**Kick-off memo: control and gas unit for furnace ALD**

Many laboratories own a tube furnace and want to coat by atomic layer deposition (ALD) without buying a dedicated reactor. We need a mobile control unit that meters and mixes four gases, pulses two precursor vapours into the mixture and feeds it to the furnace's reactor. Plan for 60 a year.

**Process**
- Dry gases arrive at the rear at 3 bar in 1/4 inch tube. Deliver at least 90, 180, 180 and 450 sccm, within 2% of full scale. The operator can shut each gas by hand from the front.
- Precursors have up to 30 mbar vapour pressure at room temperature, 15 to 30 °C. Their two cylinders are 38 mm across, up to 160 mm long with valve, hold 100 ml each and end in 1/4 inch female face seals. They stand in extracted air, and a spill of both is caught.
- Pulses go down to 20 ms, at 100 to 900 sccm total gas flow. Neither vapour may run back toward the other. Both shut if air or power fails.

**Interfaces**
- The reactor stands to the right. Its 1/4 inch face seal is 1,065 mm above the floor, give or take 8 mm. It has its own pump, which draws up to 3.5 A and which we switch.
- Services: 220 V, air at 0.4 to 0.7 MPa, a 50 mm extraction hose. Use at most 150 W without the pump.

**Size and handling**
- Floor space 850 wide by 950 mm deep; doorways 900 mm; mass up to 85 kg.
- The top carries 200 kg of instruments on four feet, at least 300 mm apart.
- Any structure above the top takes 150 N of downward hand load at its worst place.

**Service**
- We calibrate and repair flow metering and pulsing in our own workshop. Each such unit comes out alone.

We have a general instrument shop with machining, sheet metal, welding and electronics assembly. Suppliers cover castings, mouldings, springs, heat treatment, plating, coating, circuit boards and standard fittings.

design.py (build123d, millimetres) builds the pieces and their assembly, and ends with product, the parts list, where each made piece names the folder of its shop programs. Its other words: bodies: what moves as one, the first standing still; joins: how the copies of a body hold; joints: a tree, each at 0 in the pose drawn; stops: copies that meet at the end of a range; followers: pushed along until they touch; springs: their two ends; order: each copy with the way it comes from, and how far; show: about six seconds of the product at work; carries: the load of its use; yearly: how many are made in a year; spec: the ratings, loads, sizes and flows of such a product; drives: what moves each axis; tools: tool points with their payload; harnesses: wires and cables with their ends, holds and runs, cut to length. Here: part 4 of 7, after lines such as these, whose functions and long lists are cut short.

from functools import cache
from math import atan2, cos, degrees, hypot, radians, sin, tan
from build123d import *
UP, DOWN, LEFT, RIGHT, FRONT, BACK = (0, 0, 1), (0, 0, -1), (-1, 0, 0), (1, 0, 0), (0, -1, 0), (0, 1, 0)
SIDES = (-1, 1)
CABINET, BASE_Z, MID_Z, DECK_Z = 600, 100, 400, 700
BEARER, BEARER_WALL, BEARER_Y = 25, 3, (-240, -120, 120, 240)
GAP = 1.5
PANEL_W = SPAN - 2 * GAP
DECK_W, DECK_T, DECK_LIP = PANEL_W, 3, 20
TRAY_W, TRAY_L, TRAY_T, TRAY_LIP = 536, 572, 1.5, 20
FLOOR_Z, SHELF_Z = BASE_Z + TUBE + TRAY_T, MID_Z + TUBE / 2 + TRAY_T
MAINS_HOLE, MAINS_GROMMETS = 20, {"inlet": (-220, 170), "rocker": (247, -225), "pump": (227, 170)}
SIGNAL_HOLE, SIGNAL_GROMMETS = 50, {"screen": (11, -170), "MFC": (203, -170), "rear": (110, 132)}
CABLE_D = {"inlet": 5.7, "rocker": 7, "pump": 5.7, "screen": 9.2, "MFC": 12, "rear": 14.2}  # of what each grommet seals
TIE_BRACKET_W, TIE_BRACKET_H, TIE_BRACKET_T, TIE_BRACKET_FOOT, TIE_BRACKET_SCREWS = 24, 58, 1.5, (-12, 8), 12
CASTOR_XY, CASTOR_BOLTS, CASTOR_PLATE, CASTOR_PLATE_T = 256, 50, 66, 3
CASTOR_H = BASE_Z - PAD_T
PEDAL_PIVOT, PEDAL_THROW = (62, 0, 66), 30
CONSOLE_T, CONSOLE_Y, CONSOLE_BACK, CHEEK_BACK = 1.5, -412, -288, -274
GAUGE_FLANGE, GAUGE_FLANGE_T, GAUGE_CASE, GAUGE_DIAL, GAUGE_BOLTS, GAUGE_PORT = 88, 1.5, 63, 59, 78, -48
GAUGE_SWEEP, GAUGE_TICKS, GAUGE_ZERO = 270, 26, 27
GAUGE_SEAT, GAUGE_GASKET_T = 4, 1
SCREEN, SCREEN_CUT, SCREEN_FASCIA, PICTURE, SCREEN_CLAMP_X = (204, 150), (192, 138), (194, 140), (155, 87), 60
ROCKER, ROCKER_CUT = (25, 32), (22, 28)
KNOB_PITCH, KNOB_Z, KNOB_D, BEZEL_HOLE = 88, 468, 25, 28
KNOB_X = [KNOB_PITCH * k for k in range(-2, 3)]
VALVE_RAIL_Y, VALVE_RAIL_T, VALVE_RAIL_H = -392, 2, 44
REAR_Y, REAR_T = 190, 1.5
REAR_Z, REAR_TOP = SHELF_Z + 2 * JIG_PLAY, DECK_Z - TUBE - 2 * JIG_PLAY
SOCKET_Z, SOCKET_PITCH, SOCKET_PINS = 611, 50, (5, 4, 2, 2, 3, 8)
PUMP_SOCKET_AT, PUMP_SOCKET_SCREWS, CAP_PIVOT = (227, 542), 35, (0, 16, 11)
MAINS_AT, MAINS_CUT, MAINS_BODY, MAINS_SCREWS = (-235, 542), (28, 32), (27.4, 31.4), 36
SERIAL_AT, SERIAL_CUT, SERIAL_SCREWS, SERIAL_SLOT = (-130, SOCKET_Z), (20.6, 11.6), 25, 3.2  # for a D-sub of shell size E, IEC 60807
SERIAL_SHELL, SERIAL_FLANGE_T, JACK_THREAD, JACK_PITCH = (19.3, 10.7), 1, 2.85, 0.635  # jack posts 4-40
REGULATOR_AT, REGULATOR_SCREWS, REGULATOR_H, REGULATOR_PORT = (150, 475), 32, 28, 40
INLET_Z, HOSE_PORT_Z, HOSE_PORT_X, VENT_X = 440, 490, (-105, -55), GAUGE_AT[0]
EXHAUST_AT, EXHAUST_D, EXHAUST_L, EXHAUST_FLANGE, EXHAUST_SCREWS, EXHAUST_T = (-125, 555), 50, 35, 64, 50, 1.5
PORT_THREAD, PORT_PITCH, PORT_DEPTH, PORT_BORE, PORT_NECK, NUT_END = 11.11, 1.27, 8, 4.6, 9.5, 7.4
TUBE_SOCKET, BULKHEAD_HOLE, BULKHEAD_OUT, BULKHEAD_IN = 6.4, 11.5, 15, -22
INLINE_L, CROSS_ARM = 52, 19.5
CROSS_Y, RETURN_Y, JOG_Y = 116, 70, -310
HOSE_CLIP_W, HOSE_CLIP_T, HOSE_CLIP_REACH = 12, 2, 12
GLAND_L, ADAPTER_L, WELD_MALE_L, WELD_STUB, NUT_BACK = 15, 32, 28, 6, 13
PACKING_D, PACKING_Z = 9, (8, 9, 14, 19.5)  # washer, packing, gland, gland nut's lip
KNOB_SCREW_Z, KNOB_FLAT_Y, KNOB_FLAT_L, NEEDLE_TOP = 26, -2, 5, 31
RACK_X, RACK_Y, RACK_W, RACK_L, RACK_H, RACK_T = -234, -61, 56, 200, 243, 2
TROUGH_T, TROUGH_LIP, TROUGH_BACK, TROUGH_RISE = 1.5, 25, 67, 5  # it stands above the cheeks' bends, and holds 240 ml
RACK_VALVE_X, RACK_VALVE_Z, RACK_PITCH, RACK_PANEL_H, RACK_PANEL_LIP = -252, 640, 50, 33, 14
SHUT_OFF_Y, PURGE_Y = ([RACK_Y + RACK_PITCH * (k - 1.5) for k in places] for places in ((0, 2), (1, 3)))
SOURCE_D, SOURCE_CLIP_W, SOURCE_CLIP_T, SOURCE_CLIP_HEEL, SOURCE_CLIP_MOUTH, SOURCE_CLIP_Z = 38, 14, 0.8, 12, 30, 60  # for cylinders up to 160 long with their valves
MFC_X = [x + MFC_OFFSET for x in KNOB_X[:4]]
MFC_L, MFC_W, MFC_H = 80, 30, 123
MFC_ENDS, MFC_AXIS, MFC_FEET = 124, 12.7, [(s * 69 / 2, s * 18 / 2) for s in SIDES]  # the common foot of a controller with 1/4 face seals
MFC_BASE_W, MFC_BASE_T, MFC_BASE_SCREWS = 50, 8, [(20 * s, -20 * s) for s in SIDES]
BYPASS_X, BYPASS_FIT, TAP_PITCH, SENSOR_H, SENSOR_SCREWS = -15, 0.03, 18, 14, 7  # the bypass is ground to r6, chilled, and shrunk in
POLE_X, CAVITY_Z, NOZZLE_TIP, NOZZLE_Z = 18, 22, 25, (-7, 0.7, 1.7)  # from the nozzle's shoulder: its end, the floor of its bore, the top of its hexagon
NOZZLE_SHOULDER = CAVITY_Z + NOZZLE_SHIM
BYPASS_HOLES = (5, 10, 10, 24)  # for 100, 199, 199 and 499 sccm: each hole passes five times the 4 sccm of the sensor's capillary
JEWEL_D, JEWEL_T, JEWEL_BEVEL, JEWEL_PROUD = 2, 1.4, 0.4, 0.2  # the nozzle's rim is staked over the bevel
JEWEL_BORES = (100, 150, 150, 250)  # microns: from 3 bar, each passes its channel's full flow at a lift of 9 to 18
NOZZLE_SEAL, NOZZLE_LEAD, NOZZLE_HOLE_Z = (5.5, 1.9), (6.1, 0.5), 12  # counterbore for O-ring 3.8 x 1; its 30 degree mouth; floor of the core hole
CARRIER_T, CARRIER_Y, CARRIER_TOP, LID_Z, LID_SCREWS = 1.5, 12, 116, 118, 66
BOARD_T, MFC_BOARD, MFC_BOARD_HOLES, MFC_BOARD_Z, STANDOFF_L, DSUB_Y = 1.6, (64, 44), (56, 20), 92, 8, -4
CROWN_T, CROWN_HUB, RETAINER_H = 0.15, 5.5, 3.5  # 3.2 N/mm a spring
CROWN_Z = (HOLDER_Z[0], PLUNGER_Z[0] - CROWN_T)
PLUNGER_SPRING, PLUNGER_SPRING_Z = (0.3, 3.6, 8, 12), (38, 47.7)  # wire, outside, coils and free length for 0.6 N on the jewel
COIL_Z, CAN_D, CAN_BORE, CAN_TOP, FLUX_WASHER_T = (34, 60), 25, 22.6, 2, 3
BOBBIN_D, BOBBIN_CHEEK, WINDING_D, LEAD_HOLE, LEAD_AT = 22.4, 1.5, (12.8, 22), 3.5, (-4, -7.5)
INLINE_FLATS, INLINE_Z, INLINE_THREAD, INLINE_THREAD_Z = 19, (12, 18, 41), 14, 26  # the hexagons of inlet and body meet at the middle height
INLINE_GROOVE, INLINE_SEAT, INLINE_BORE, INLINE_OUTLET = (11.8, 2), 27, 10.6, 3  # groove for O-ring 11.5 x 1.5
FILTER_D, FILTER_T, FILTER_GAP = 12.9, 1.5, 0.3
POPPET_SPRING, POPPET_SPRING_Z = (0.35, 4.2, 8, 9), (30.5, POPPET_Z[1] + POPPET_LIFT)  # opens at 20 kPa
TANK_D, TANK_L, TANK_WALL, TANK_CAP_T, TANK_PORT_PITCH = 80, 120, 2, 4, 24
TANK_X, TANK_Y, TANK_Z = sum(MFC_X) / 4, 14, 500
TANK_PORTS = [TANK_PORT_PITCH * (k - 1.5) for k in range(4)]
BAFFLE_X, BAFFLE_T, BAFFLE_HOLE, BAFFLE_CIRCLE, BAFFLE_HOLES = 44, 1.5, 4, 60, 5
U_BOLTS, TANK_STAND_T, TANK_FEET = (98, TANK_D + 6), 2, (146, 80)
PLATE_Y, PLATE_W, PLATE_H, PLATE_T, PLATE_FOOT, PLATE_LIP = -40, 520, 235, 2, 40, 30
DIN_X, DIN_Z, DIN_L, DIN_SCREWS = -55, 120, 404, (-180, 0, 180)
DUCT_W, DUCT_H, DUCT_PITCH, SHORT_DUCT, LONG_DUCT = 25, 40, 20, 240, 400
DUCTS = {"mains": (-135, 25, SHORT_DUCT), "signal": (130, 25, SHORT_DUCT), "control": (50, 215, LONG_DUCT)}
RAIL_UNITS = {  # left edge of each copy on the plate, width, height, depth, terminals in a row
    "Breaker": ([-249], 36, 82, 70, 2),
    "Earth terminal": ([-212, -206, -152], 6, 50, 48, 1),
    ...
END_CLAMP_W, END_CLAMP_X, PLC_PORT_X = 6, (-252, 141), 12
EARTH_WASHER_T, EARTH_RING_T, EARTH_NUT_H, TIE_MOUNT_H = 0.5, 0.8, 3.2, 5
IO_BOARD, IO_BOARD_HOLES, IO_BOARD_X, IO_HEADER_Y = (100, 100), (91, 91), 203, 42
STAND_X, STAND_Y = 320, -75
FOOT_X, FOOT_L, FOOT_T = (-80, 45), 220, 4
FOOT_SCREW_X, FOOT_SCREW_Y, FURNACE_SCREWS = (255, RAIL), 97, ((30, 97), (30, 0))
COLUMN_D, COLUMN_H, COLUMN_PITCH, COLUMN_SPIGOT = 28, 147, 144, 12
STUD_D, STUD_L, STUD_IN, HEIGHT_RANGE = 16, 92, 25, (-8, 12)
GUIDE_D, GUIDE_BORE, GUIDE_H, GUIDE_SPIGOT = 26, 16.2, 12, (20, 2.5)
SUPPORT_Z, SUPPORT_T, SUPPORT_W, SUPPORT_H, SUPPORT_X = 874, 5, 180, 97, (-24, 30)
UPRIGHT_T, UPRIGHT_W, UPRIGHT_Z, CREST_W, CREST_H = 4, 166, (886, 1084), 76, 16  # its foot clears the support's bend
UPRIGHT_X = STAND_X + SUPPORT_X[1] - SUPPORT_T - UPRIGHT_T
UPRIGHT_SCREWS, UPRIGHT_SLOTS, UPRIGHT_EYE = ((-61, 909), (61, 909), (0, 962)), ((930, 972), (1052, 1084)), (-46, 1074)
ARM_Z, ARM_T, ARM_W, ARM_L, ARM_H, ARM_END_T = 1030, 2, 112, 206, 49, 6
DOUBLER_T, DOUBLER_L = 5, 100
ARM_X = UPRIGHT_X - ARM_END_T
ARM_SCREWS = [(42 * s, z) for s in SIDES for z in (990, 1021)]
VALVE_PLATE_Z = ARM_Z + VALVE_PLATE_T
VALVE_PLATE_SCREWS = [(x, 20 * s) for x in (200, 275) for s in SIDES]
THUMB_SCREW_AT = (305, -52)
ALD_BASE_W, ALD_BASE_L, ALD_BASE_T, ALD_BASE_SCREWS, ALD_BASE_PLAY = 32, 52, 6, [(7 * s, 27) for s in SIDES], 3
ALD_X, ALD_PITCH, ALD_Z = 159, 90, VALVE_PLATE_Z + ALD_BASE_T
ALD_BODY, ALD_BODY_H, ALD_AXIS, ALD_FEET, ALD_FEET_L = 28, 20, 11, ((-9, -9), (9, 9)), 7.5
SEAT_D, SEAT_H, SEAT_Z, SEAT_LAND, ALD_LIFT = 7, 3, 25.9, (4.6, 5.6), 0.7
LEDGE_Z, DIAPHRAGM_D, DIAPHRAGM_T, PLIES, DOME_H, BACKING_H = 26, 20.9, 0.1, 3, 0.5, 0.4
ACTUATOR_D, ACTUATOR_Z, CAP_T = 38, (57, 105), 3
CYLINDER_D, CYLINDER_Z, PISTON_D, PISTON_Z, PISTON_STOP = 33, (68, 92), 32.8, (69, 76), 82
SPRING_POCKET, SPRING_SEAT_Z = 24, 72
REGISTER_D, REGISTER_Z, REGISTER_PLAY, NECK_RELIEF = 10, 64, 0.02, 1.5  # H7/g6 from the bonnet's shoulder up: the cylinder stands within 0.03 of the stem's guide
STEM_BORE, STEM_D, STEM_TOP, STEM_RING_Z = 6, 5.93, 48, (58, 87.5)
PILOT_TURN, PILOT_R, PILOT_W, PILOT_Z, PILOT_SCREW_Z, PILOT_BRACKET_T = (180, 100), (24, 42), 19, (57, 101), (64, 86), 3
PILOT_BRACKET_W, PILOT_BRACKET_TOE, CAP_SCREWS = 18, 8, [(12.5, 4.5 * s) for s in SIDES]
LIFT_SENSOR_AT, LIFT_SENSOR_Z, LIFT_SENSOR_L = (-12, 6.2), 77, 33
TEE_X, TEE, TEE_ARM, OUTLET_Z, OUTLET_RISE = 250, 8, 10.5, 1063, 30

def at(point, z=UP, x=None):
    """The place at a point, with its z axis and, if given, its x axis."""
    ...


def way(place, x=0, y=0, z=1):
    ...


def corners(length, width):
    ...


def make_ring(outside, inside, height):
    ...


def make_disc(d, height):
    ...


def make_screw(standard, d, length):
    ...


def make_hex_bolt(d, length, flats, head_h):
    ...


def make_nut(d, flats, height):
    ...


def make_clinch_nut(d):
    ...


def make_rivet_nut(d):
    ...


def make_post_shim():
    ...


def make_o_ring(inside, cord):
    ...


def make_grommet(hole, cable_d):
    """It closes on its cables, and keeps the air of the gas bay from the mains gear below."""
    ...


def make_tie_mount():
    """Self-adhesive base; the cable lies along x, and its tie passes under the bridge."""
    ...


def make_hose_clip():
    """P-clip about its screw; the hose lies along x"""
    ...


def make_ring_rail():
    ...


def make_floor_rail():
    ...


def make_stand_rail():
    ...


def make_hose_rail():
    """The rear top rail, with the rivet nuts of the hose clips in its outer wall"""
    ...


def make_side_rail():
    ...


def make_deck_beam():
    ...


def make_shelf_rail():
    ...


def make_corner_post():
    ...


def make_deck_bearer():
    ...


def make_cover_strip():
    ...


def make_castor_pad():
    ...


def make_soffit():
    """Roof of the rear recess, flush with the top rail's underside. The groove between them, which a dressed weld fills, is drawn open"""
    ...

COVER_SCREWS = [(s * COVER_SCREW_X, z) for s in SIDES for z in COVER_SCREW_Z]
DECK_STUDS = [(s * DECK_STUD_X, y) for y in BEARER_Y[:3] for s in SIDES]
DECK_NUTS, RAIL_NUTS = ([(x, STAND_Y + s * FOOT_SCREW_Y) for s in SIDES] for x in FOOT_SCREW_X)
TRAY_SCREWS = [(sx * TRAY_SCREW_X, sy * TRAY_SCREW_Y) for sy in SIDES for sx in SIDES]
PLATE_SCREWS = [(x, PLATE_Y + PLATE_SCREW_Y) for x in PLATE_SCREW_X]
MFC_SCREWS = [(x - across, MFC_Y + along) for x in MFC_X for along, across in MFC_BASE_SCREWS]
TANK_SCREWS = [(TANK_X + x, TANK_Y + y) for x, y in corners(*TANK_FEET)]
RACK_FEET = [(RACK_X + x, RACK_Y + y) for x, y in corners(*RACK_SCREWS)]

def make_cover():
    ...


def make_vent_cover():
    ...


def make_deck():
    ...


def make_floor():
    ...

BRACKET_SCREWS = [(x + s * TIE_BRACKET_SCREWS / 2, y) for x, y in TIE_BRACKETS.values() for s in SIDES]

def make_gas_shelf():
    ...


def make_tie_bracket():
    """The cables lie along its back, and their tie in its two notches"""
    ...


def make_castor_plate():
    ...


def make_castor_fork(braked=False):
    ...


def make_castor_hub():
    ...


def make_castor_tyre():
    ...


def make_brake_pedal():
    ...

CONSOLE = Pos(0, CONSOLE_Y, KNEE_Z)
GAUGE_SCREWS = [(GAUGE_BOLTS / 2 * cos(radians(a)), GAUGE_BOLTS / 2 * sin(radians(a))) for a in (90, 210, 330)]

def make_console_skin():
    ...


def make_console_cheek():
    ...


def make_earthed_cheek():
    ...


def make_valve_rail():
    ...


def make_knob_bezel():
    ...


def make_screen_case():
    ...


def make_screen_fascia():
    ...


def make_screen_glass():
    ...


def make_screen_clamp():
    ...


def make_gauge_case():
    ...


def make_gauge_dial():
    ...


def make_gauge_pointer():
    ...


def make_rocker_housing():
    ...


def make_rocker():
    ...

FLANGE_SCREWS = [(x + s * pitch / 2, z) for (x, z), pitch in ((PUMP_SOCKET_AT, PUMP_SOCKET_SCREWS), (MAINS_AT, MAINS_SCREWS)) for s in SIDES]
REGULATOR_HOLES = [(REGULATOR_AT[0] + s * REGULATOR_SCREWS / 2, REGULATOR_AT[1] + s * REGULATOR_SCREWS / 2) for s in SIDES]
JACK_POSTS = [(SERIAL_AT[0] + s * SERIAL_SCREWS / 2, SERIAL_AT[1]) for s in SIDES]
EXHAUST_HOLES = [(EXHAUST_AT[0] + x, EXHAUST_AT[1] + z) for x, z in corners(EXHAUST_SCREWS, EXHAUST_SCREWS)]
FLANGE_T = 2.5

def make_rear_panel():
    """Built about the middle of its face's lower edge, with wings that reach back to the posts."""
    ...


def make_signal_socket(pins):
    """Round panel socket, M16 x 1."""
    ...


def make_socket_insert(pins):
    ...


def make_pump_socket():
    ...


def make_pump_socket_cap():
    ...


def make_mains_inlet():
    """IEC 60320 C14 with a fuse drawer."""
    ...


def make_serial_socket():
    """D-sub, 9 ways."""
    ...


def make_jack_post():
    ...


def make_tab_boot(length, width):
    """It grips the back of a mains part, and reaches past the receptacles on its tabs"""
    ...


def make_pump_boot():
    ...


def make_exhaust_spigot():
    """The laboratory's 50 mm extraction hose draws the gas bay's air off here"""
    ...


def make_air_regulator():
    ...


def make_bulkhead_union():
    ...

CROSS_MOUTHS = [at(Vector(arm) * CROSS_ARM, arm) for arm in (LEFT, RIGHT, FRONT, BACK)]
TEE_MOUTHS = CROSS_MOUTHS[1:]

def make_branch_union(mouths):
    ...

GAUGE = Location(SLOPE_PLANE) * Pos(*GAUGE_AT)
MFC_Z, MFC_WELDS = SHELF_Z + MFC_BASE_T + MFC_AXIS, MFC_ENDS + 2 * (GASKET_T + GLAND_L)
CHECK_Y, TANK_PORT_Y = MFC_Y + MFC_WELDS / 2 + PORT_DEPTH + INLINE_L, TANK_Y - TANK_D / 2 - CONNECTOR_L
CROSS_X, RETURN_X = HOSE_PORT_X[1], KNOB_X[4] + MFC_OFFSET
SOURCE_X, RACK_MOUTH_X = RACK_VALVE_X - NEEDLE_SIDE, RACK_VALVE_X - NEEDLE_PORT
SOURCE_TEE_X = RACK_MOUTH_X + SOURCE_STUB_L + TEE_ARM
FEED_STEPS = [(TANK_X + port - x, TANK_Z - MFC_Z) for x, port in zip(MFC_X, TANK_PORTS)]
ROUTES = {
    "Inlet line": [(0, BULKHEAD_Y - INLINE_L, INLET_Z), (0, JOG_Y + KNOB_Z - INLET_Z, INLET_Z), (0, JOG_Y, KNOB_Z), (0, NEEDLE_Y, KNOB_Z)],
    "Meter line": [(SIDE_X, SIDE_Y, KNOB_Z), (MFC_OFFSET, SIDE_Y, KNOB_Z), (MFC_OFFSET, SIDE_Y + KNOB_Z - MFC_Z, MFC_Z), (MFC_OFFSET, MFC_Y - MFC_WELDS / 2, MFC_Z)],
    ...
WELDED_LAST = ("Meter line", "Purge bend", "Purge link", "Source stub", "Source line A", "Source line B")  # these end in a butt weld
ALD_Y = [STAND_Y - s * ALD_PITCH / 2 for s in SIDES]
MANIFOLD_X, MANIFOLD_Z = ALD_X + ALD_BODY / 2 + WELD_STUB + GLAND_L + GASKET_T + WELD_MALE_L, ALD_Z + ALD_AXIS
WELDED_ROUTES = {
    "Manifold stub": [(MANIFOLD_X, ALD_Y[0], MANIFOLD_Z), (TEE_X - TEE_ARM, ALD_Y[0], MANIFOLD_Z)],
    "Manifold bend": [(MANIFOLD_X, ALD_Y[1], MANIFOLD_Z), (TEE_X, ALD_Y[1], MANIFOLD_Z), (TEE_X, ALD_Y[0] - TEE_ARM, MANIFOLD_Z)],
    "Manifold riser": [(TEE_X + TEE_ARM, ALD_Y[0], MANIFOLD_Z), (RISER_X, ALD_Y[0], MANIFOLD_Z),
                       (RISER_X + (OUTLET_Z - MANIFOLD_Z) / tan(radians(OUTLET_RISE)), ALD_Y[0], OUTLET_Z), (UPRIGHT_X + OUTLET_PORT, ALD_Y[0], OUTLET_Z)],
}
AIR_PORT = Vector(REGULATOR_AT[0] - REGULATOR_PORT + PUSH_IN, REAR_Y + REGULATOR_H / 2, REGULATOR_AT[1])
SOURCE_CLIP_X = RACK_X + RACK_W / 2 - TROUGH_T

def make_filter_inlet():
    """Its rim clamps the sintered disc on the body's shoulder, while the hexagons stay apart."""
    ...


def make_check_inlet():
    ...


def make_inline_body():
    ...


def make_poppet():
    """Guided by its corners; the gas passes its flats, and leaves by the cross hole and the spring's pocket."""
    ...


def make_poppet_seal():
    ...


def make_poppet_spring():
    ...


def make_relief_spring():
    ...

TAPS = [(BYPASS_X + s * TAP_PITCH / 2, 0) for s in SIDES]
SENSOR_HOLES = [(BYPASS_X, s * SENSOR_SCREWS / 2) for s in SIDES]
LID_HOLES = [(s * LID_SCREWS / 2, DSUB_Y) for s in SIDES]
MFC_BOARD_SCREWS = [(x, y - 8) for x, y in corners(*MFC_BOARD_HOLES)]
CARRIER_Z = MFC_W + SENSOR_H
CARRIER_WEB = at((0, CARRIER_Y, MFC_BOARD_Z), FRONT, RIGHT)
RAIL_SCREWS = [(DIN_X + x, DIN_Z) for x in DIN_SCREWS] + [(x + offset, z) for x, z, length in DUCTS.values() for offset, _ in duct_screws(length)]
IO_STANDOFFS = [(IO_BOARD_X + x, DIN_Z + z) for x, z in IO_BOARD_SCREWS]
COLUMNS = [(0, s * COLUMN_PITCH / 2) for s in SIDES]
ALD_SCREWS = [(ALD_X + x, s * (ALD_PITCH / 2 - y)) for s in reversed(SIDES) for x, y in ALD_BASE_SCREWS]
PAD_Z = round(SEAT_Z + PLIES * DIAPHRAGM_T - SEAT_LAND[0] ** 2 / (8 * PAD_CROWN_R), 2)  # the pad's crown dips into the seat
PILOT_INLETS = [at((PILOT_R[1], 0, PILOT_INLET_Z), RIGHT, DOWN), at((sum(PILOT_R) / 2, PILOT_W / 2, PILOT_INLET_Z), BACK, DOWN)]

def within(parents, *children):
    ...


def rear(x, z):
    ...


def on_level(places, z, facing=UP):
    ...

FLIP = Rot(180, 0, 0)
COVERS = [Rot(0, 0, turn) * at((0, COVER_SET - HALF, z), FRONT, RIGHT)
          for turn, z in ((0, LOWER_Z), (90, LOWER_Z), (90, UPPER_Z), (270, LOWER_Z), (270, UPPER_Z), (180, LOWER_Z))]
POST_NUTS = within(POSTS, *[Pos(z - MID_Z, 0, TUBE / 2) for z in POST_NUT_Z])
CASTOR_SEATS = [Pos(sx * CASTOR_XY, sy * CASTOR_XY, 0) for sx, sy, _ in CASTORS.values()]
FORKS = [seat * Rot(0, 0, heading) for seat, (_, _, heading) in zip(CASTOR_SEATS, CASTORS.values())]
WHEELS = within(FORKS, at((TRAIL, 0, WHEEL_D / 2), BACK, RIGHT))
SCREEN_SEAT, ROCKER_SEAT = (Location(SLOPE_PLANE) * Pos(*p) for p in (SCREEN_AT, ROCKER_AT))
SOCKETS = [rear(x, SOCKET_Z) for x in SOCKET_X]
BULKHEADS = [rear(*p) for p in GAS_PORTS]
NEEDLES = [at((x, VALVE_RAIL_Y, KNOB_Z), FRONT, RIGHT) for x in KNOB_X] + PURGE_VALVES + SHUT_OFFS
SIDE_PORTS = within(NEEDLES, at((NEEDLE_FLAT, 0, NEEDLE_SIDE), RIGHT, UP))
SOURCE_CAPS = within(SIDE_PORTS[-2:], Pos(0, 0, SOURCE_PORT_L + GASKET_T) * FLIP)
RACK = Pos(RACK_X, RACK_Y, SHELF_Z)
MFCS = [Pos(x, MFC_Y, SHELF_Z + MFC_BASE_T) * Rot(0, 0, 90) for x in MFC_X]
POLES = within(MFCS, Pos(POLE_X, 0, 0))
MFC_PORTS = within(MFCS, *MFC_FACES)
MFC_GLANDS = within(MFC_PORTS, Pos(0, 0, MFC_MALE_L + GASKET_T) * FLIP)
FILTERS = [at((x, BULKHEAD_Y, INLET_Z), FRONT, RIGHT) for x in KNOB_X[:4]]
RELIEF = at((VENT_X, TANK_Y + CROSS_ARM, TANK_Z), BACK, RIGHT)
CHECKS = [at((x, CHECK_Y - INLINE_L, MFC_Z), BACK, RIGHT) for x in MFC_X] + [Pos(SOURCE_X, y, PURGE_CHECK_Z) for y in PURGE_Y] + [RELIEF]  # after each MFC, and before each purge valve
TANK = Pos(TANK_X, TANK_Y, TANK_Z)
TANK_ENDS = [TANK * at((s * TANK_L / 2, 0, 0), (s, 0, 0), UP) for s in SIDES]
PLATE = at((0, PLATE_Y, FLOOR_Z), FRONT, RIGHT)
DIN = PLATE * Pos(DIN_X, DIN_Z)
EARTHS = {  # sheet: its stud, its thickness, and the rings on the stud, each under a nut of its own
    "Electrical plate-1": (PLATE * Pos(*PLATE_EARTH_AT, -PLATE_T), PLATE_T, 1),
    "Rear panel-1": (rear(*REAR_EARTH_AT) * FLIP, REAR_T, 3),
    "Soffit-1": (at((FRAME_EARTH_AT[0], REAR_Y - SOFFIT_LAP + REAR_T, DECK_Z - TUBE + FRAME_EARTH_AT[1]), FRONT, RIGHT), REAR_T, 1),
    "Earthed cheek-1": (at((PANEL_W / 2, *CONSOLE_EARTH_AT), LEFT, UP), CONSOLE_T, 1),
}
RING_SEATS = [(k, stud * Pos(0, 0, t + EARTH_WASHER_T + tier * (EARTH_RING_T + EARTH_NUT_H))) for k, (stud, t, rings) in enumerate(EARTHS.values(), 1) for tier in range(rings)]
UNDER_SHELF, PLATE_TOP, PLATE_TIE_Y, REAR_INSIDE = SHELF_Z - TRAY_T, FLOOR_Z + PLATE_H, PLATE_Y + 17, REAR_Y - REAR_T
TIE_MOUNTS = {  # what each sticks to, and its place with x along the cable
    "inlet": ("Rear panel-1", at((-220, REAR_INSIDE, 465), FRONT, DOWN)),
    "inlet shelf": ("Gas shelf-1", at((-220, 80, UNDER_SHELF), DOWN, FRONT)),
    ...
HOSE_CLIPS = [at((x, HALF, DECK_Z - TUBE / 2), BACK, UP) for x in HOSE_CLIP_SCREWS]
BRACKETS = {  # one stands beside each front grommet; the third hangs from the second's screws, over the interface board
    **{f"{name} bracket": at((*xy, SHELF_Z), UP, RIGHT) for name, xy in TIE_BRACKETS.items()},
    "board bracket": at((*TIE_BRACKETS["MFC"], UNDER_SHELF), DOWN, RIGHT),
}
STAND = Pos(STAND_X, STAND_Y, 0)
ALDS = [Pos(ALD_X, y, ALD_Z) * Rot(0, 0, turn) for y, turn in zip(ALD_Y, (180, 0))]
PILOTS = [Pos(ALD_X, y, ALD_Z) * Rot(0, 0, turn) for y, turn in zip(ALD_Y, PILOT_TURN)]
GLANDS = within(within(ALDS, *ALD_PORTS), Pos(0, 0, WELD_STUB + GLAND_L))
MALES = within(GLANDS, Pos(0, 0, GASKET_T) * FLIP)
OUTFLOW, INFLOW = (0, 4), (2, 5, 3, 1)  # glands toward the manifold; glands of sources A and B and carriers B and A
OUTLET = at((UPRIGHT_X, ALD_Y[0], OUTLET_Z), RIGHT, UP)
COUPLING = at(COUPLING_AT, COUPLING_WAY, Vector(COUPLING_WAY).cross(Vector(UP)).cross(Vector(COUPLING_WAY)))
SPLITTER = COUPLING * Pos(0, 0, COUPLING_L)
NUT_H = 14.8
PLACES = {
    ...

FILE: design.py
    "Stand rivet nut": on_level(RAIL_NUTS, DECK_Z),
    "Clip rivet nut": HOSE_CLIPS,
    "Hose clip": HOSE_CLIPS,
    "Hose clip screw": within(HOSE_CLIPS, Pos(0, 0, HOSE_CLIP_T)),
    "Castor plate": CASTOR_SEATS,
    "Braked fork": FORKS[:2],
    "Castor fork": FORKS[2:],
    "Castor hub": WHEELS,
    "Castor tyre": WHEELS,
    "Brake pedal": [fork * Pos(PEDAL_PIVOT) * Rot(0, down, 0) for fork, down in zip(FORKS, (PEDAL_THROW, 0))],
    "Castor bolt": within(CASTOR_SEATS, *on_level(corners(CASTOR_BOLTS, CASTOR_BOLTS), CASTOR_H - CASTOR_PLATE_T, DOWN)),
    "Floor": [Pos(0, 0, FLOOR_Z)],
    "Gas shelf": [Pos(0, 0, SHELF_Z)],
    "Tray screw": [place for z in (FLOOR_Z, SHELF_Z) for place in on_level(TRAY_SCREWS[:1], z + EARTH_WASHER_T) + on_level(TRAY_SCREWS[1:], z)],
    "Tray washer": [place for z in (FLOOR_Z, SHELF_Z) for place in on_level(TRAY_SCREWS[:1], z)],
    "Tray clinch nut": on_level(PLATE_SCREWS, FLOOR_Z - TRAY_T, DOWN) + on_level(TANK_SCREWS + RACK_FEET, SHELF_Z - TRAY_T, DOWN),
    "Shelf clinch nut": on_level(MFC_SCREWS, UNDER_SHELF, DOWN),
    "Mains grommet": on_level([MAINS_GROMMETS["inlet"], MAINS_GROMMETS["pump"]], SHELF_Z),
    "Rocker grommet": on_level([MAINS_GROMMETS["rocker"]], SHELF_Z),
    "Screen grommet": on_level([SIGNAL_GROMMETS["screen"]], SHELF_Z),
    "MFC grommet": on_level([SIGNAL_GROMMETS["MFC"]], SHELF_Z),
    "Rear grommet": on_level([SIGNAL_GROMMETS["rear"]], SHELF_Z),
    "Tie mount": [place for _, place in TIE_MOUNTS.values()],
    "Tie bracket": list(BRACKETS.values()),
    "Bracket screw": on_level(BRACKET_SCREWS, SHELF_Z + TIE_BRACKET_T),
    "Bracket nut": on_level(BRACKET_SCREWS[:2], UNDER_SHELF, DOWN) + on_level(BRACKET_SCREWS[2:], UNDER_SHELF - TIE_BRACKET_T, DOWN),
    "Deck": [Pos(0, 0, DECK_Z)],
    "Deck stud": on_level(DECK_STUDS, DECK_Z, DOWN),
    "Deck nut": on_level(DECK_STUDS, DECK_Z - DECK_T - BEARER_WALL - EARTH_WASHER_T, DOWN),
    "Deck washer": on_level(DECK_STUDS, DECK_Z - DECK_T - BEARER_WALL, DOWN),
    "Deck clinch nut": on_level(DECK_NUTS, DECK_Z - DECK_T, DOWN),
    "Cover": COVERS[:5],
    "Vent cover": COVERS[5:],
    "Cover screw": within(COVERS, *on_level(COVER_SCREWS[:1], EARTH_WASHER_T), *on_level(COVER_SCREWS[1:], 0)),
    "Cover washer": within(COVERS, *on_level(COVER_SCREWS[:1], 0)),

    "Console skin": [CONSOLE],
    "Console cheek": [CONSOLE * at((-PANEL_W / 2, 0, 0), RIGHT, BACK)],
    "Earthed cheek": [CONSOLE * at((PANEL_W / 2 - CONSOLE_T, 0, 0), RIGHT, BACK)],
    "Valve rail": [NEEDLES[2]],
    "Post screw": within(POST_NUTS, Pos(0, 0, GAP + CONSOLE_T)),
    "Post shim": [at(nut.position, way(nut), FRONT) for nut in POST_NUTS],
    "Knob bezel": [at((x, CONSOLE_Y, KNOB_Z), FRONT, RIGHT) for x in KNOB_X],
    "Screen case": [SCREEN_SEAT],
    "Screen fascia": [SCREEN_SEAT],
    "Screen glass": [SCREEN_SEAT],
    "Screen clamp": [SCREEN_SEAT * Rot(0, 0, turn) * Pos(s * SCREEN_CLAMP_X, (SCREEN_CUT[1] - 1) / 2) for turn in (0, 180) for s in SIDES],
    "Gauge case": [GAUGE],
    "Gauge dial": [GAUGE],
    "Gauge pointer": [GAUGE * Rot(0, 0, GAUGE_ZERO)],
    "Gauge gasket": [GAUGE * Pos(0, 0, GAUGE_SEAT)],
    "Gauge window": [GAUGE * Pos(0, 0, GAUGE_SEAT + GAUGE_GASKET_T)],
    "Gauge screw": within([GAUGE], *on_level(GAUGE_SCREWS, GAUGE_FLANGE_T)),
    "Gauge nut": within([GAUGE], *on_level(GAUGE_SCREWS, -CONSOLE_T, DOWN)),
    "Rocker housing": [ROCKER_SEAT],
    "Rocker": [ROCKER_SEAT],
    "Rocker boot": [ROCKER_SEAT],

    "Rear panel": [Pos(0, REAR_Y, REAR_Z)],
    **{f"{part} {pins} pin": [s for s, n in zip(SOCKETS, SOCKET_PINS) if n == pins] for pins in SOCKET_PINS for part in ("Socket", "Insert")},
    "Socket nut": within(SOCKETS, Pos(0, 0, -REAR_T) * FLIP),
    "Pump socket": [rear(*PUMP_SOCKET_AT)],
    "Pump socket cap": [rear(*PUMP_SOCKET_AT)],
    "Pump boot": [rear(*PUMP_SOCKET_AT)],
    "Mains inlet": [rear(*MAINS_AT)],
    "Inlet boot": [rear(*MAINS_AT)],
    "Serial socket": [rear(*SERIAL_AT)],
    "Jack post": [rear(*p) * Pos(0, 0, SERIAL_FLANGE_T) for p in JACK_POSTS],
    "Jack post nut": [rear(*p) * Pos(0, 0, -REAR_T) * FLIP for p in JACK_POSTS],
    "Flange screw": [rear(*p) * Pos(0, 0, FLANGE_T) for p in FLANGE_SCREWS],
    "Flange washer": [rear(*p) * Pos(0, 0, -REAR_T) * FLIP for p in FLANGE_SCREWS],
    "Flange nut": [rear(*p) * Pos(0, 0, -REAR_T - EARTH_WASHER_T) * FLIP for p in FLANGE_SCREWS],
    "Air regulator": [rear(*REGULATOR_AT)],
    "Regulator screw": [rear(*p) * Pos(0, 0, REGULATOR_H) for p in REGULATOR_HOLES],
    "Regulator nut": [rear(*p) * Pos(0, 0, -REAR_T) * FLIP for p in REGULATOR_HOLES],
    "Exhaust spigot": [rear(*EXHAUST_AT)],
    "Rear screw": [rear(*p) * Pos(0, 0, EXHAUST_T) for p in EXHAUST_HOLES],
    "Rear nut": [rear(*p) * Pos(0, 0, -REAR_T) * FLIP for p in EXHAUST_HOLES],
    "Earth stud": [stud for stud, _, _ in EARTHS.values()],
    "Earth washer": [stud * Pos(0, 0, t) for stud, t, _ in EARTHS.values()],
    "Earth nut": [seat * Pos(0, 0, EARTH_RING_T) for _, seat in RING_SEATS],
    "Bulkhead union": BULKHEADS,
    "Bulkhead nut": within(BULKHEADS, Pos(0, 0, -REAR_T) * FLIP),

    "Filter inlet": FILTERS,
    "Filter disc": within(FILTERS, Pos(0, 0, INLINE_SEAT)),
    "Check inlet": CHECKS,
    "Poppet": CHECKS,
    "Poppet seal": within(CHECKS, Pos(0, 0, INLINE_SEAT)),
    "Poppet spring": within(CHECKS[:-1], Pos(0, 0, POPPET_SPRING_Z[0])),
    "Relief spring": [RELIEF * Pos(0, 0, POPPET_SPRING_Z[0])],

    "Inline seal": within(FILTERS + CHECKS, Pos(0, 0, INLINE_Z[1] + INLINE_GROOVE[1] / 2)),
    "Inline body": FILTERS + CHECKS,
    "Union cross": [Pos(CROSS_X, CROSS_Y, HOSE_PORT_Z), Pos(VENT_X, TANK_Y, TANK_Z)],
    "Union tee": [Pos(VENT_X, PURGE_Y[0], TANK_Z) * Rot(0, 0, 180)],
    "Pressure sensor": [at((CROSS_X + CROSS_ARM, CROSS_Y, HOSE_PORT_Z), RIGHT, UP)],
    **{name: [Pos(*route[0])] for name, route in (ROUTES | WELDED_ROUTES).items()},
    **{name: [Pos(x, 0, 0) * Pos(*ROUTES[name][0]) for x in KNOB_X[:4]] for name in ("Inlet line", "Meter line")},
    **{name: [Pos(MFC_X[k], CHECK_Y, MFC_Z) * Rot(0, degrees(atan2(*FEED_STEPS[k])), 0) for k in channels]
       for name, channels in (("Outer feed line", (0, 3)), ("Inner feed line", (1, 2)))},
    **{name: [Pos(0, y, 0) * Pos(*ROUTES[name][0]) for y in PURGE_Y] for name in ("Purge bend", "Purge link", "Purge stub")},
    "Source stub": [Pos(RACK_MOUTH_X, y, RACK_VALVE_Z) for y in SHUT_OFF_Y],
    "Source tee": [Pos(SOURCE_TEE_X, y, RACK_VALVE_Z) * Rot(0, 0, 180) for y in SHUT_OFF_Y],

    "Source trough": [RACK * Pos(0, 0, TROUGH_RISE)],
    "Rack cheek": [RACK * Rot(0, 0, turn) * Pos(0, RACK_L / 2, 0) for turn in (180, 0)],
    "Rack panel": [Pos(RACK_VALVE_X, RACK_Y, RACK_VALVE_Z)],
    "Rack screw": on_level(RACK_FEET, SHELF_Z + RACK_T),
    "Source clip": [Pos(SOURCE_X, y, SHELF_Z + SOURCE_CLIP_Z) for y in SHUT_OFF_Y],
    "Source clip screw": [at((SOURCE_CLIP_X - SOURCE_CLIP_T, y, SHELF_Z + SOURCE_CLIP_Z), LEFT, UP) for y in SHUT_OFF_Y],
    "Source clip nut": [at((SOURCE_CLIP_X + TROUGH_T, y, SHELF_Z + SOURCE_CLIP_Z), RIGHT, UP) for y in SHUT_OFF_Y],

    "Needle body": NEEDLES,
    "Side connector": SIDE_PORTS[:-2],
    "Source port": SIDE_PORTS[-2:],
    "Source gasket": SOURCE_CAPS,
    "Source cap": SOURCE_CAPS,
    "Needle": NEEDLES,
    "Packing washer": within(NEEDLES, Pos(0, 0, PACKING_Z[0])),
    "Packing": within(NEEDLES, Pos(0, 0, PACKING_Z[1])),
    "Packing gland": within(NEEDLES, Pos(0, 0, PACKING_Z[2])),
    "Gland nut": NEEDLES,
    "Panel nut": within(NEEDLES, Pos(0, 0, VALVE_RAIL_T)),
    "Knob": NEEDLES,
    "Knob screw": within(NEEDLES, at((0, -12, KNOB_SCREW_Z), FRONT, RIGHT)),

    "MFC body": MFCS,
    **{f"Bypass ring {count} hole": [mfc * at((BYPASS_X, 0, MFC_AXIS), RIGHT, UP) for mfc, n in zip(MFCS, BYPASS_HOLES) if n == count] for count in BYPASS_HOLES},
    "Sensor seal": within(MFCS, *on_level(TAPS, MFC_W - 0.375)),
    "Flow sensor": within(MFCS, Pos(BYPASS_X, 0, MFC_W)),
    "Sensor screw": within(MFCS, *on_level(SENSOR_HOLES, CARRIER_Z + CARRIER_T)),
    "MFC nozzle": within(POLES, Pos(0, 0, NOZZLE_SHOULDER)),
    "Connector seal": within(MFC_PORTS, Pos(0, 0, -1.4)),
    "MFC connector": MFC_PORTS,
    "Nozzle shim": within(POLES, Pos(0, 0, CAVITY_Z)),
    "Nozzle seal": within(POLES, Pos(0, 0, CAVITY_Z - (NOZZLE_SEAL[1] + NOZZLE_LEAD[1]) / 2)),
    **{f"Orifice {size}": [pole * Pos(0, 0, NOZZLE_TIP - JEWEL_T) for pole, n in zip(POLES, JEWEL_BORES) if n == size] for size in JEWEL_BORES},
    "Plunger": POLES,
    "Crown spring": within(POLES, *[Pos(0, 0, z) for z in CROWN_Z]),
    "Hub spacer": within(POLES, Pos(0, 0, CROWN_Z[0] + CROWN_T)),
    "Rim spacer": within(POLES, Pos(0, 0, CROWN_Z[0] + CROWN_T)),
    "Rim retainer": within(POLES, Pos(0, 0, CROWN_Z[0] - RETAINER_H)),
    "Tip holder": POLES,
    "Plunger tip": within(POLES, Pos(0, 0, NOZZLE_TIP)),
    "Plunger spring": within(POLES, Pos(0, 0, PLUNGER_SPRING_Z[0])),
    "Pole seal": within(POLES, Pos(0, 0, MFC_W + 0.575)),
    "Pole tube": POLES,
    "Pole core": POLES,
    "Flux washer": within(POLES, Pos(0, 0, COIL_Z[0])),
    "Bobbin": within(POLES, Pos(0, 0, COIL_Z[0] + FLUX_WASHER_T)),
    "Valve coil": within(POLES, Pos(0, 0, COIL_Z[0] + FLUX_WASHER_T + BOBBIN_CHEEK)),
    "Coil can": POLES,
    "Coil washer": within(POLES, Pos(0, 0, COIL_Z[1])),
    "Coil nut": within(POLES, Pos(0, 0, COIL_Z[1] + 1.6)),
    "Board carrier": MFCS,
    "Lid clinch nut": within(MFCS, *on_level(LID_HOLES, CARRIER_TOP - CARRIER_T, DOWN)),
    "MFC standoff": within(within(MFCS, CARRIER_WEB), *on_level(MFC_BOARD_SCREWS, 0)),
    "MFC board": within(MFCS, CARRIER_WEB * Pos(0, 0, STANDOFF_L)),
    "MFC board screw": within(within(MFCS, CARRIER_WEB), *on_level(MFC_BOARD_SCREWS, STANDOFF_L + BOARD_T)),
    "MFC sleeve": within(MFCS, Pos(0, 0, MFC_W)),
    "MFC lid": within(MFCS, Pos(0, 0, LID_Z)),
    "Lid screw": within(MFCS, *on_level(LID_HOLES, MFC_H)),
    "MFC base": within(MFCS, Pos(0, 0, -MFC_BASE_T)),
    "MFC foot screw": within(MFCS, *on_level(MFC_FEET, -MFC_BASE_T, DOWN)),
    "MFC base screw": on_level(MFC_SCREWS, SHELF_Z + MFC_BASE_T),
    "MFC gland": MFC_GLANDS,
    "MFC nut": MFC_GLANDS,
    "MFC gasket": MFC_GLANDS,

    "Tank shell": [TANK],
    "Tank baffle": [TANK * at((BAFFLE_X, 0, 0), RIGHT, BACK)],
    "Tank cap": TANK_ENDS,
    "Tank connector": TANK_ENDS + [TANK * at((x, -TANK_D / 2, 0), FRONT, UP) for x in TANK_PORTS],
    "Tank stand": [Pos(TANK_X, TANK_Y, SHELF_Z)],
    "U bolt": [TANK * Pos(s * U_BOLTS[0] / 2, 0, 0) for s in SIDES],
    "U bolt nut": within([TANK], *on_level(corners(*U_BOLTS), -TANK_D / 2 - TANK_STAND_T, DOWN)),
    "Tank stand screw": on_level(TANK_SCREWS, SHELF_Z + TANK_STAND_T),

    "Electrical plate": [Pos(0, PLATE_Y, FLOOR_Z)],
    "Plate screw": on_level(PLATE_SCREWS, FLOOR_Z + PLATE_T),
    "DIN rail": [DIN],
    **{f"{kind} {part}": [PLATE * Pos(x, z) for x, z, cut in DUCTS.values() if cut == length]
       for kind, length in (("Short", SHORT_DUCT), ("Long", LONG_DUCT)) for part in ("duct", "duct lid")},
    "Rail clinch nut": within([PLATE], *on_level(RAIL_SCREWS, -PLATE_T, DOWN)),
    "Rail screw": within([PLATE], *on_level(RAIL_SCREWS, 1)),
    **{name: [PLATE * Pos(x + width / 2, DIN_Z) for x in edges] for name, (edges, width, *_) in RAIL_UNITS.items()},
    "End clamp": [PLATE * Pos(x, DIN_Z) for x in END_CLAMP_X],
    "Interface standoff": within([PLATE], *on_level(IO_STANDOFFS, -PLATE_T)),
    "Interface board": [PLATE * Pos(IO_BOARD_X, DIN_Z, STANDOFF_L - PLATE_T)],
    "Interface screw": within([PLATE], *on_level(IO_STANDOFFS, STANDOFF_L - PLATE_T + BOARD_T)),

    "Air tube": [Pos(AIR_PORT)],
    "Air coupling": [COUPLING],
    "Air splitter": [SPLITTER],
    "Stand foot": [STAND * Pos(0, 0, DECK_Z)],
    "Stand column": within([STAND], *on_level(COLUMNS, DECK_Z + FOOT_T)),
    "Foot screw": on_level(DECK_NUTS + RAIL_NUTS, DECK_Z + FOOT_T),
    "Furnace screw": within([STAND], *on_level(FURNACE_SCREWS, DECK_Z + FOOT_T)),
    "Height stud": within([STAND], *on_level(COLUMNS, DECK_Z + FOOT_T + COLUMN_H - STUD_IN, DOWN)),
    "Height nut": within([STAND], *on_level(COLUMNS, SUPPORT_Z - NUT_H), *on_level(COLUMNS, SUPPORT_Z + SUPPORT_T + GUIDE_H)),
    "Support": [STAND * Pos(0, 0, SUPPORT_Z)],
    "Guide sleeve": within([STAND], *on_level(COLUMNS, SUPPORT_Z + SUPPORT_T)),
    "Gusset": [STAND * at((0, y, SUPPORT_Z), FRONT, RIGHT) for y in (-SUPPORT_W / 2, SUPPORT_W / 2 + SUPPORT_T)],
    "Upright": [at((UPRIGHT_X, STAND_Y, UPRIGHT_Z[0]), RIGHT, BACK)],
    "Upright screw": [at((UPRIGHT_X, STAND_Y + y, z), LEFT, UP) for y, z in UPRIGHT_SCREWS],
    "Support clinch nut": [at((STAND_X + SUPPORT_X[1], STAND_Y + y, z), RIGHT, UP) for y, z in UPRIGHT_SCREWS],
    "Arm": [Pos(ARM_X, STAND_Y, ARM_Z)],
    "Arm doubler": [at((ARM_X, STAND_Y + y, ARM_Z), FRONT, RIGHT) for y in (ARM_W / 2 - ARM_T, ARM_T + DOUBLER_T - ARM_W / 2)],
    "Arm end plate": [at((ARM_X, STAND_Y, ARM_Z), RIGHT, BACK)],
    "Arm screw": [at((UPRIGHT_X + UPRIGHT_T, STAND_Y + y, z), RIGHT, UP) for y, z in ARM_SCREWS],
    "Arm clinch nut": within([Pos(0, STAND_Y)], *on_level(VALVE_PLATE_SCREWS + ALD_SCREWS, ARM_Z - ARM_T, DOWN)),
    "Valve plate": [Pos(ALD_X, STAND_Y, ARM_Z)],
    "Valve plate screw": within([Pos(0, STAND_Y)], *on_level(VALVE_PLATE_SCREWS, VALVE_PLATE_Z)),
    "Thumb screw": within([Pos(0, STAND_Y)], *on_level([THUMB_SCREW_AT], ARM_Z, DOWN)),

    "ALD body": ALDS,
    "ALD base": within(ALDS, Pos(0, 0, -ALD_BASE_T)),
    "ALD foot screw": within(ALDS, *on_level(ALD_FEET, -ALD_BASE_T, DOWN)),
    "ALD base screw": within([Pos(0, STAND_Y)], *on_level(ALD_SCREWS, ALD_Z)),
    "Seal gland": GLANDS,
    "Seal nut": GLANDS,
    "Seal gasket": [GLANDS[k] for k in OUTFLOW + INFLOW[:2]],
    "Restrictor gasket": [GLANDS[k] for k in INFLOW[2:]],
    "Seal adapter": [MALES[k] for k in INFLOW],
    "Seal weld end": [MALES[k] for k in OUTFLOW],
    "Manifold tee": [Pos(TEE_X, ALD_Y[0], MANIFOLD_Z)],
    "Reactor outlet": [OUTLET],
    "Outlet nut": [OUTLET * Pos(0, 0, UPRIGHT_T)],
    "Valve seat": within(ALDS, Pos(0, 0, SEAT_Z - SEAT_H)),
    "Diaphragm": within(ALDS, *[Pos(0, 0, LEDGE_Z + ply * DIAPHRAGM_T) for ply in range(PLIES)]),
    "Bonnet": ALDS,
    "Bonnet nut": ALDS,
    "Valve stem": ALDS,
    "Stem pad": within(ALDS, Pos(0, 0, PAD_Z)),
    "Actuator lock nut": within(ALDS, Pos(0, 0, ACTUATOR_Z[0]) * FLIP),
    "Lift shim": within(ALDS, Pos(0, 0, REGISTER_Z)),
    "Actuator housing": ALDS,
    "Piston": ALDS,
    "Piston seal": within(ALDS, Pos(0, 0, sum(PISTON_Z) / 2)),
    "Stem seal": within(ALDS, *[Pos(0, 0, z) for z in STEM_RING_Z]),
    "Closing spring": within(ALDS, Pos(0, 0, SPRING_SEAT_Z)),
    "Actuator cap": PILOTS,
    "Lift sensor": [PILOTS[1] * Pos(*LIFT_SENSOR_AT, LIFT_SENSOR_Z)],
    "Sensor lock nut": [PILOTS[1] * Pos(*LIFT_SENSOR_AT, ACTUATOR_Z[1])],
    "Pilot bracket": within(PILOTS, Pos(0, 0, ACTUATOR_Z[1])),
    "Cap screw": within(PILOTS, *on_level(CAP_SCREWS, ACTUATOR_Z[1] + PILOT_BRACKET_T)),
    "Banjo elbow": within(PILOTS, Pos(0, 0, ACTUATOR_Z[1])),
    "Pilot valve": PILOTS,
    "Pilot screw": within(PILOTS, *[at((PILOT_R[1], 0, z), RIGHT, UP) for z in PILOT_SCREW_Z]),
    "Inlet elbow": [pilot * inlet for pilot, inlet in zip(PILOTS, PILOT_INLETS)],
    "Pilot plug": [pilot * inlet for pilot, inlet in zip(PILOTS, reversed(PILOT_INLETS))],
}


def named(piece, *numbers):
    """Names of a piece's copies: those with the given numbers, or all."""
    return [f"{piece}-{k}" for k in numbers or range(1, len(PLACES[piece]) + 1)]


def share(piece, k, units):
    """The copies of a piece that belong to unit k of so many like units."""
    each = len(PLACES[piece]) // units
    return named(piece)[k * each:(k + 1) * each]


# Every compression joint: the copy that brings its nut and ferrules, and the mouth that they go on
TUBE_MOUTHS = [(copy, place * Pos(-Vector(*route[0])) * at(Vector(*end), Vector(*inner) - Vector(*end)))
               for line, route in ROUTES.items() for copy, place in zip(named(line), PLACES[line])
               for end, inner in ([route[:2]] if line in WELDED_LAST else [route[:2], route[:-3:-1]])]
TUBE_MOUTHS += [*zip(named("Filter inlet"), FILTERS), ("Check inlet-7", RELIEF), ("Pressure sensor-1", *PLACES["Pressure sensor"])]
HOSE_MOUTHS = list(zip(named("Bulkhead union"), within(BULKHEADS, Pos(0, 0, BULKHEAD_OUT))))
HOSE_MOUTHS += zip(named("Seal adapter"), within(PLACES["Seal adapter"], Pos(0, 0, -ADAPTER_L) * FLIP))
MOUTHS = TUBE_MOUTHS + HOSE_MOUTHS
PLACES["Tube nut"] = PLACES["Ferrule pair"] = [mouth for _, mouth in MOUTHS]


def copies(name, piece):
    return [place * piece for place in PLACES[name]]


if __name__ == "__main__":
    assembly = Compound(children=[
        *copies("Floor rail", make_floor_rail()),  # Floor rail
        *copies("Ring rail", make_ring_rail()),  # Ring rail
        *copies("Hose rail", make_hose_rail()),  # Hose rail
        *copies("Stand rail", make_stand_rail()),  # Stand rail
        *copies("Corner post", make_corner_post()),  # Corner post
        *copies("Shelf rail", make_shelf_rail()),  # Shelf rail
        *copies("Side rail", make_side_rail()),  # Side rail
        *copies("Deck bearer", make_deck_bearer()),  # Deck bearer
        *copies("Deck beam", make_deck_beam()),  # Deck beam
        *copies("Cover strip", make_cover_strip()),  # Cover strip
        *copies("Castor pad", make_castor_pad()),  # Castor pad
        *copies("Soffit", make_soffit()),  # Soffit
        *copies("Post rivet nut", make_rivet_nut(6)),  # Post rivet nut
        *copies("Tray rivet nut", make_rivet_nut(5)),  # Tray rivet nut
        *copies("Stand rivet nut", make_rivet_nut(6)),  # Stand rivet nut
        *copies("Clip rivet nut", make_rivet_nut(5)),  # Clip rivet nut
        *copies("Hose clip", make_hose_clip()),  # Hose clip
        *copies("Hose clip screw", make_screw("ISO7380", 5, 12)),  # Hose clip screw
        *copies("Castor plate", make_castor_plate()),  # Castor plate
        *copies("Braked fork", make_castor_fork(braked=True)),  # Braked fork
        *copies("Castor fork", make_castor_fork()),  # Castor fork
        *copies("Castor hub", make_castor_hub()),  # Castor hub
        *copies("Castor tyre", make_castor_tyre()),  # Castor tyre
        *copies("Brake pedal", make_brake_pedal()),  # Brake pedal
        *copies("Castor bolt", make_hex_bolt(6, 10, 10, 4)),  # Castor bolt
        *copies("Floor", make_floor()),  # Floor
        *copies("Gas shelf", make_gas_shelf()),  # Gas shelf
        *copies("Tray screw", make_screw("ISO7380", 5, 12)),  # Tray screw
        *copies("Tray washer", make_ring(10, 5.3, EARTH_WASHER_T)),  # Tray washer
        *copies("Tray clinch nut", make_clinch_nut(5)),  # Tray clinch nut
        *copies("Shelf clinch nut", make_clinch_nut(4)),  # Shelf clinch nut
        *copies("Mains grommet", make_grommet(MAINS_HOLE, CABLE_D["inlet"])),  # Mains grommet
        *copies("Rocker grommet", make_grommet(MAINS_HOLE, CABLE_D["rocker"])),  # Rocker grommet
        *copies("Screen grommet", make_grommet(SIGNAL_HOLE, CABLE_D["screen"])),  # Screen grommet
        *copies("MFC grommet", make_grommet(SIGNAL_HOLE, CABLE_D["MFC"])),  # MFC grommet
        *copies("Rear grommet", make_grommet(SIGNAL_HOLE, CABLE_D["rear"])),  # Rear grommet
        *copies("Tie mount", make_tie_mount()),  # Tie mount
        *copies("Tie bracket", make_tie_bracket()),  # Tie bracket
        *copies("Bracket screw", make_screw("ISO7380", 4, 10)),  # Bracket screw
        *copies("Bracket nut", make_nut(4, 7, 3.2)),  # Bracket nut
        *copies("Deck", make_deck()),  # Deck
        *copies("Deck stud", make_disc(5, 15)),  # Deck stud
        *copies("Deck washer", make_ring(10, 5.3, EARTH_WASHER_T)),  # Deck washer
        *copies("Deck nut", make_nut(5, 8, 4.7)),  # Deck nut
        *copies("Deck clinch nut", make_clinch_nut(6)),  # Deck clinch nut
        *copies("Cover", make_cover()),  # Cover
        *copies("Vent cover", make_vent_cover()),  # Vent cover
        *copies("Cover screw", make_screw("ISO7380", 4, 6)),  # Cover screw
        *copies("Cover washer", make_ring(8, 4.3, EARTH_WASHER_T)),  # Cover washer
        *copies("Console skin", make_console_skin()),  # Console skin
        *copies("Console cheek", make_console_cheek()),  # Console cheek
        *copies("Earthed cheek", make_earthed_cheek()),  # Earthed cheek
        *copies("Valve rail", make_valve_rail()),  # Valve rail
        *copies("Post screw", make_screw("ISO7380", 6, 12)),  # Post screw
        *copies("Post shim", make_post_shim()),  # Post shim
        *copies("Knob bezel", make_knob_bezel()),  # Knob bezel
        *copies("Screen case", make_screen_case()),  # Screen case
        *copies("Screen fascia", make_screen_fascia()),  # Screen fascia
        *copies("Screen glass", make_screen_glass()),  # Screen glass
        *copies("Screen clamp", make_screen_clamp()),  # Screen clamp
        *copies("Gauge case", make_gauge_case()),  # Gauge case
        *copies("Gauge dial", make_gauge_dial()),  # Gauge dial
        *copies("Gauge pointer", make_gauge_pointer()),  # Gauge pointer
        *copies("Gauge gasket", make_ring(GAUGE_DIAL + 2, GAUGE_DIAL, GAUGE_GASKET_T)),  # Gauge gasket
        *copies("Gauge window", make_disc(GAUGE_DIAL + 2, 2)),  # Gauge window
        *copies("Gauge screw", make_screw("ISO7380", 4, 8)),  # Gauge screw
        *copies("Gauge nut", make_nut(4, 7, 3.2)),  # Gauge nut
        *copies("Rocker housing", make_rocker_housing()),  # Rocker housing
        *copies("Rocker", make_rocker()),  # Rocker
        *copies("Rocker boot", make_tab_boot(*ROCKER_CUT)),  # Rocker boot
        *copies("Rear panel", make_rear_panel()),  # Rear panel
        *copies("Socket 5 pin", make_signal_socket(5)),  # Socket 5 pin
        *copies("Insert 5 pin", make_socket_insert(5)),  # Insert 5 pin
        *copies("Socket 4 pin", make_signal_socket(4)),  # Socket 4 pin
        *copies("Insert 4 pin", make_socket_insert(4)),  # Insert 4 pin
        *copies("Socket 2 pin", make_signal_socket(2)),  # Socket 2 pin
        *copies("Insert 2 pin", make_socket_insert(2)),  # Insert 2 pin
        *copies("Socket 3 pin", make_signal_socket(3)),  # Socket 3 pin
        *copies("Insert 3 pin", make_socket_insert(3)),  # Insert 3 pin
        *copies("Socket 8 pin", make_signal_socket(8)),  # Socket 8 pin
        *copies("Insert 8 pin", make_socket_insert(8)),  # Insert 8 pin
        *copies("Socket nut", make_nut(16, 19, 3)),  # Socket nut
        *copies("Pump socket", make_pump_socket()),  # Pump socket
        *copies("Pump socket cap", make_pump_socket_cap()),  # Pump socket cap
        *copies("Pump boot", make_pump_boot()),  # Pump boot
        *copies("Mains inlet", make_mains_inlet()),  # Mains inlet
        *copies("Inlet boot", make_tab_boot(*MAINS_BODY)),  # Inlet boot
        *copies("Serial socket", make_serial_socket()),  # Serial socket
        *copies("Jack post", make_jack_post()),  # Jack post
        *copies("Jack post nut", make_nut(JACK_THREAD, 4.75, 1.6)),  # Jack post nut
        *copies("Flange screw", make_screw("ISO7380", 3, 8)),  # Flange screw
        *copies("Flange washer", make_ring(6, 3.2, EARTH_WASHER_T)),  # Flange washer
        *copies("Flange nut", make_nut(3, 5.5, 2.4)),  # Flange nut
        *copies("Air regulator", make_air_regulator()),  # Air regulator
        *copies("Regulator screw", make_screw("ISO4762", 4, 35)),  # Regulator screw
        *copies("Regulator nut", make_nut(4, 7, 3.2)),  # Regulator nut
        *copies("Exhaust spigot", make_exhaust_spigot()),  # Exhaust spigot
        *copies("Rear screw", make_screw("ISO7380", 4, 10)),  # Rear screw
        *copies("Rear nut", make_nut(4, 7, 3.2)),  # Rear nut
        *copies("Earth stud", make_disc(4, 15)),  # Earth stud
        *copies("Earth washer", make_ring(8, 4.3, EARTH_WASHER_T)),  # Earth washer
        *copies("Earth nut", make_nut(4, 7, EARTH_NUT_H)),  # Earth nut
        *copies("Bulkhead union", make_bulkhead_union()),  # Bulkhead union
        *copies("Bulkhead nut", make_nut(PORT_THREAD, 15.9, 4.5)),  # Bulkhead nut
        *copies("Filter inlet", make_filter_inlet()),  # Filter inlet
        *copies("Filter disc", make_disc(FILTER_D, FILTER_T)),  # Filter disc
        *copies("Check inlet", make_check_inlet()),  # Check inlet
        *copies("Poppet", make_poppet()),  # Poppet
        *copies("Poppet seal", make_poppet_seal()),  # Poppet seal
        *copies("Poppet spring", make_poppet_spring()),  # Poppet spring
        *copies("Relief spring", make_relief_spring()),  # Relief spring
        *copies("Inline seal", make_o_ring(11.5, 1.5)),  # Inline seal
        *copies("Inline body", make_inline_body()),  # Inline body
        *copies("Union cross", make_branch_union(CROSS_MOUTHS)),  # Union cross
        *copies("Union tee", make_branch_union(TEE_MOUTHS)),  # Union tee
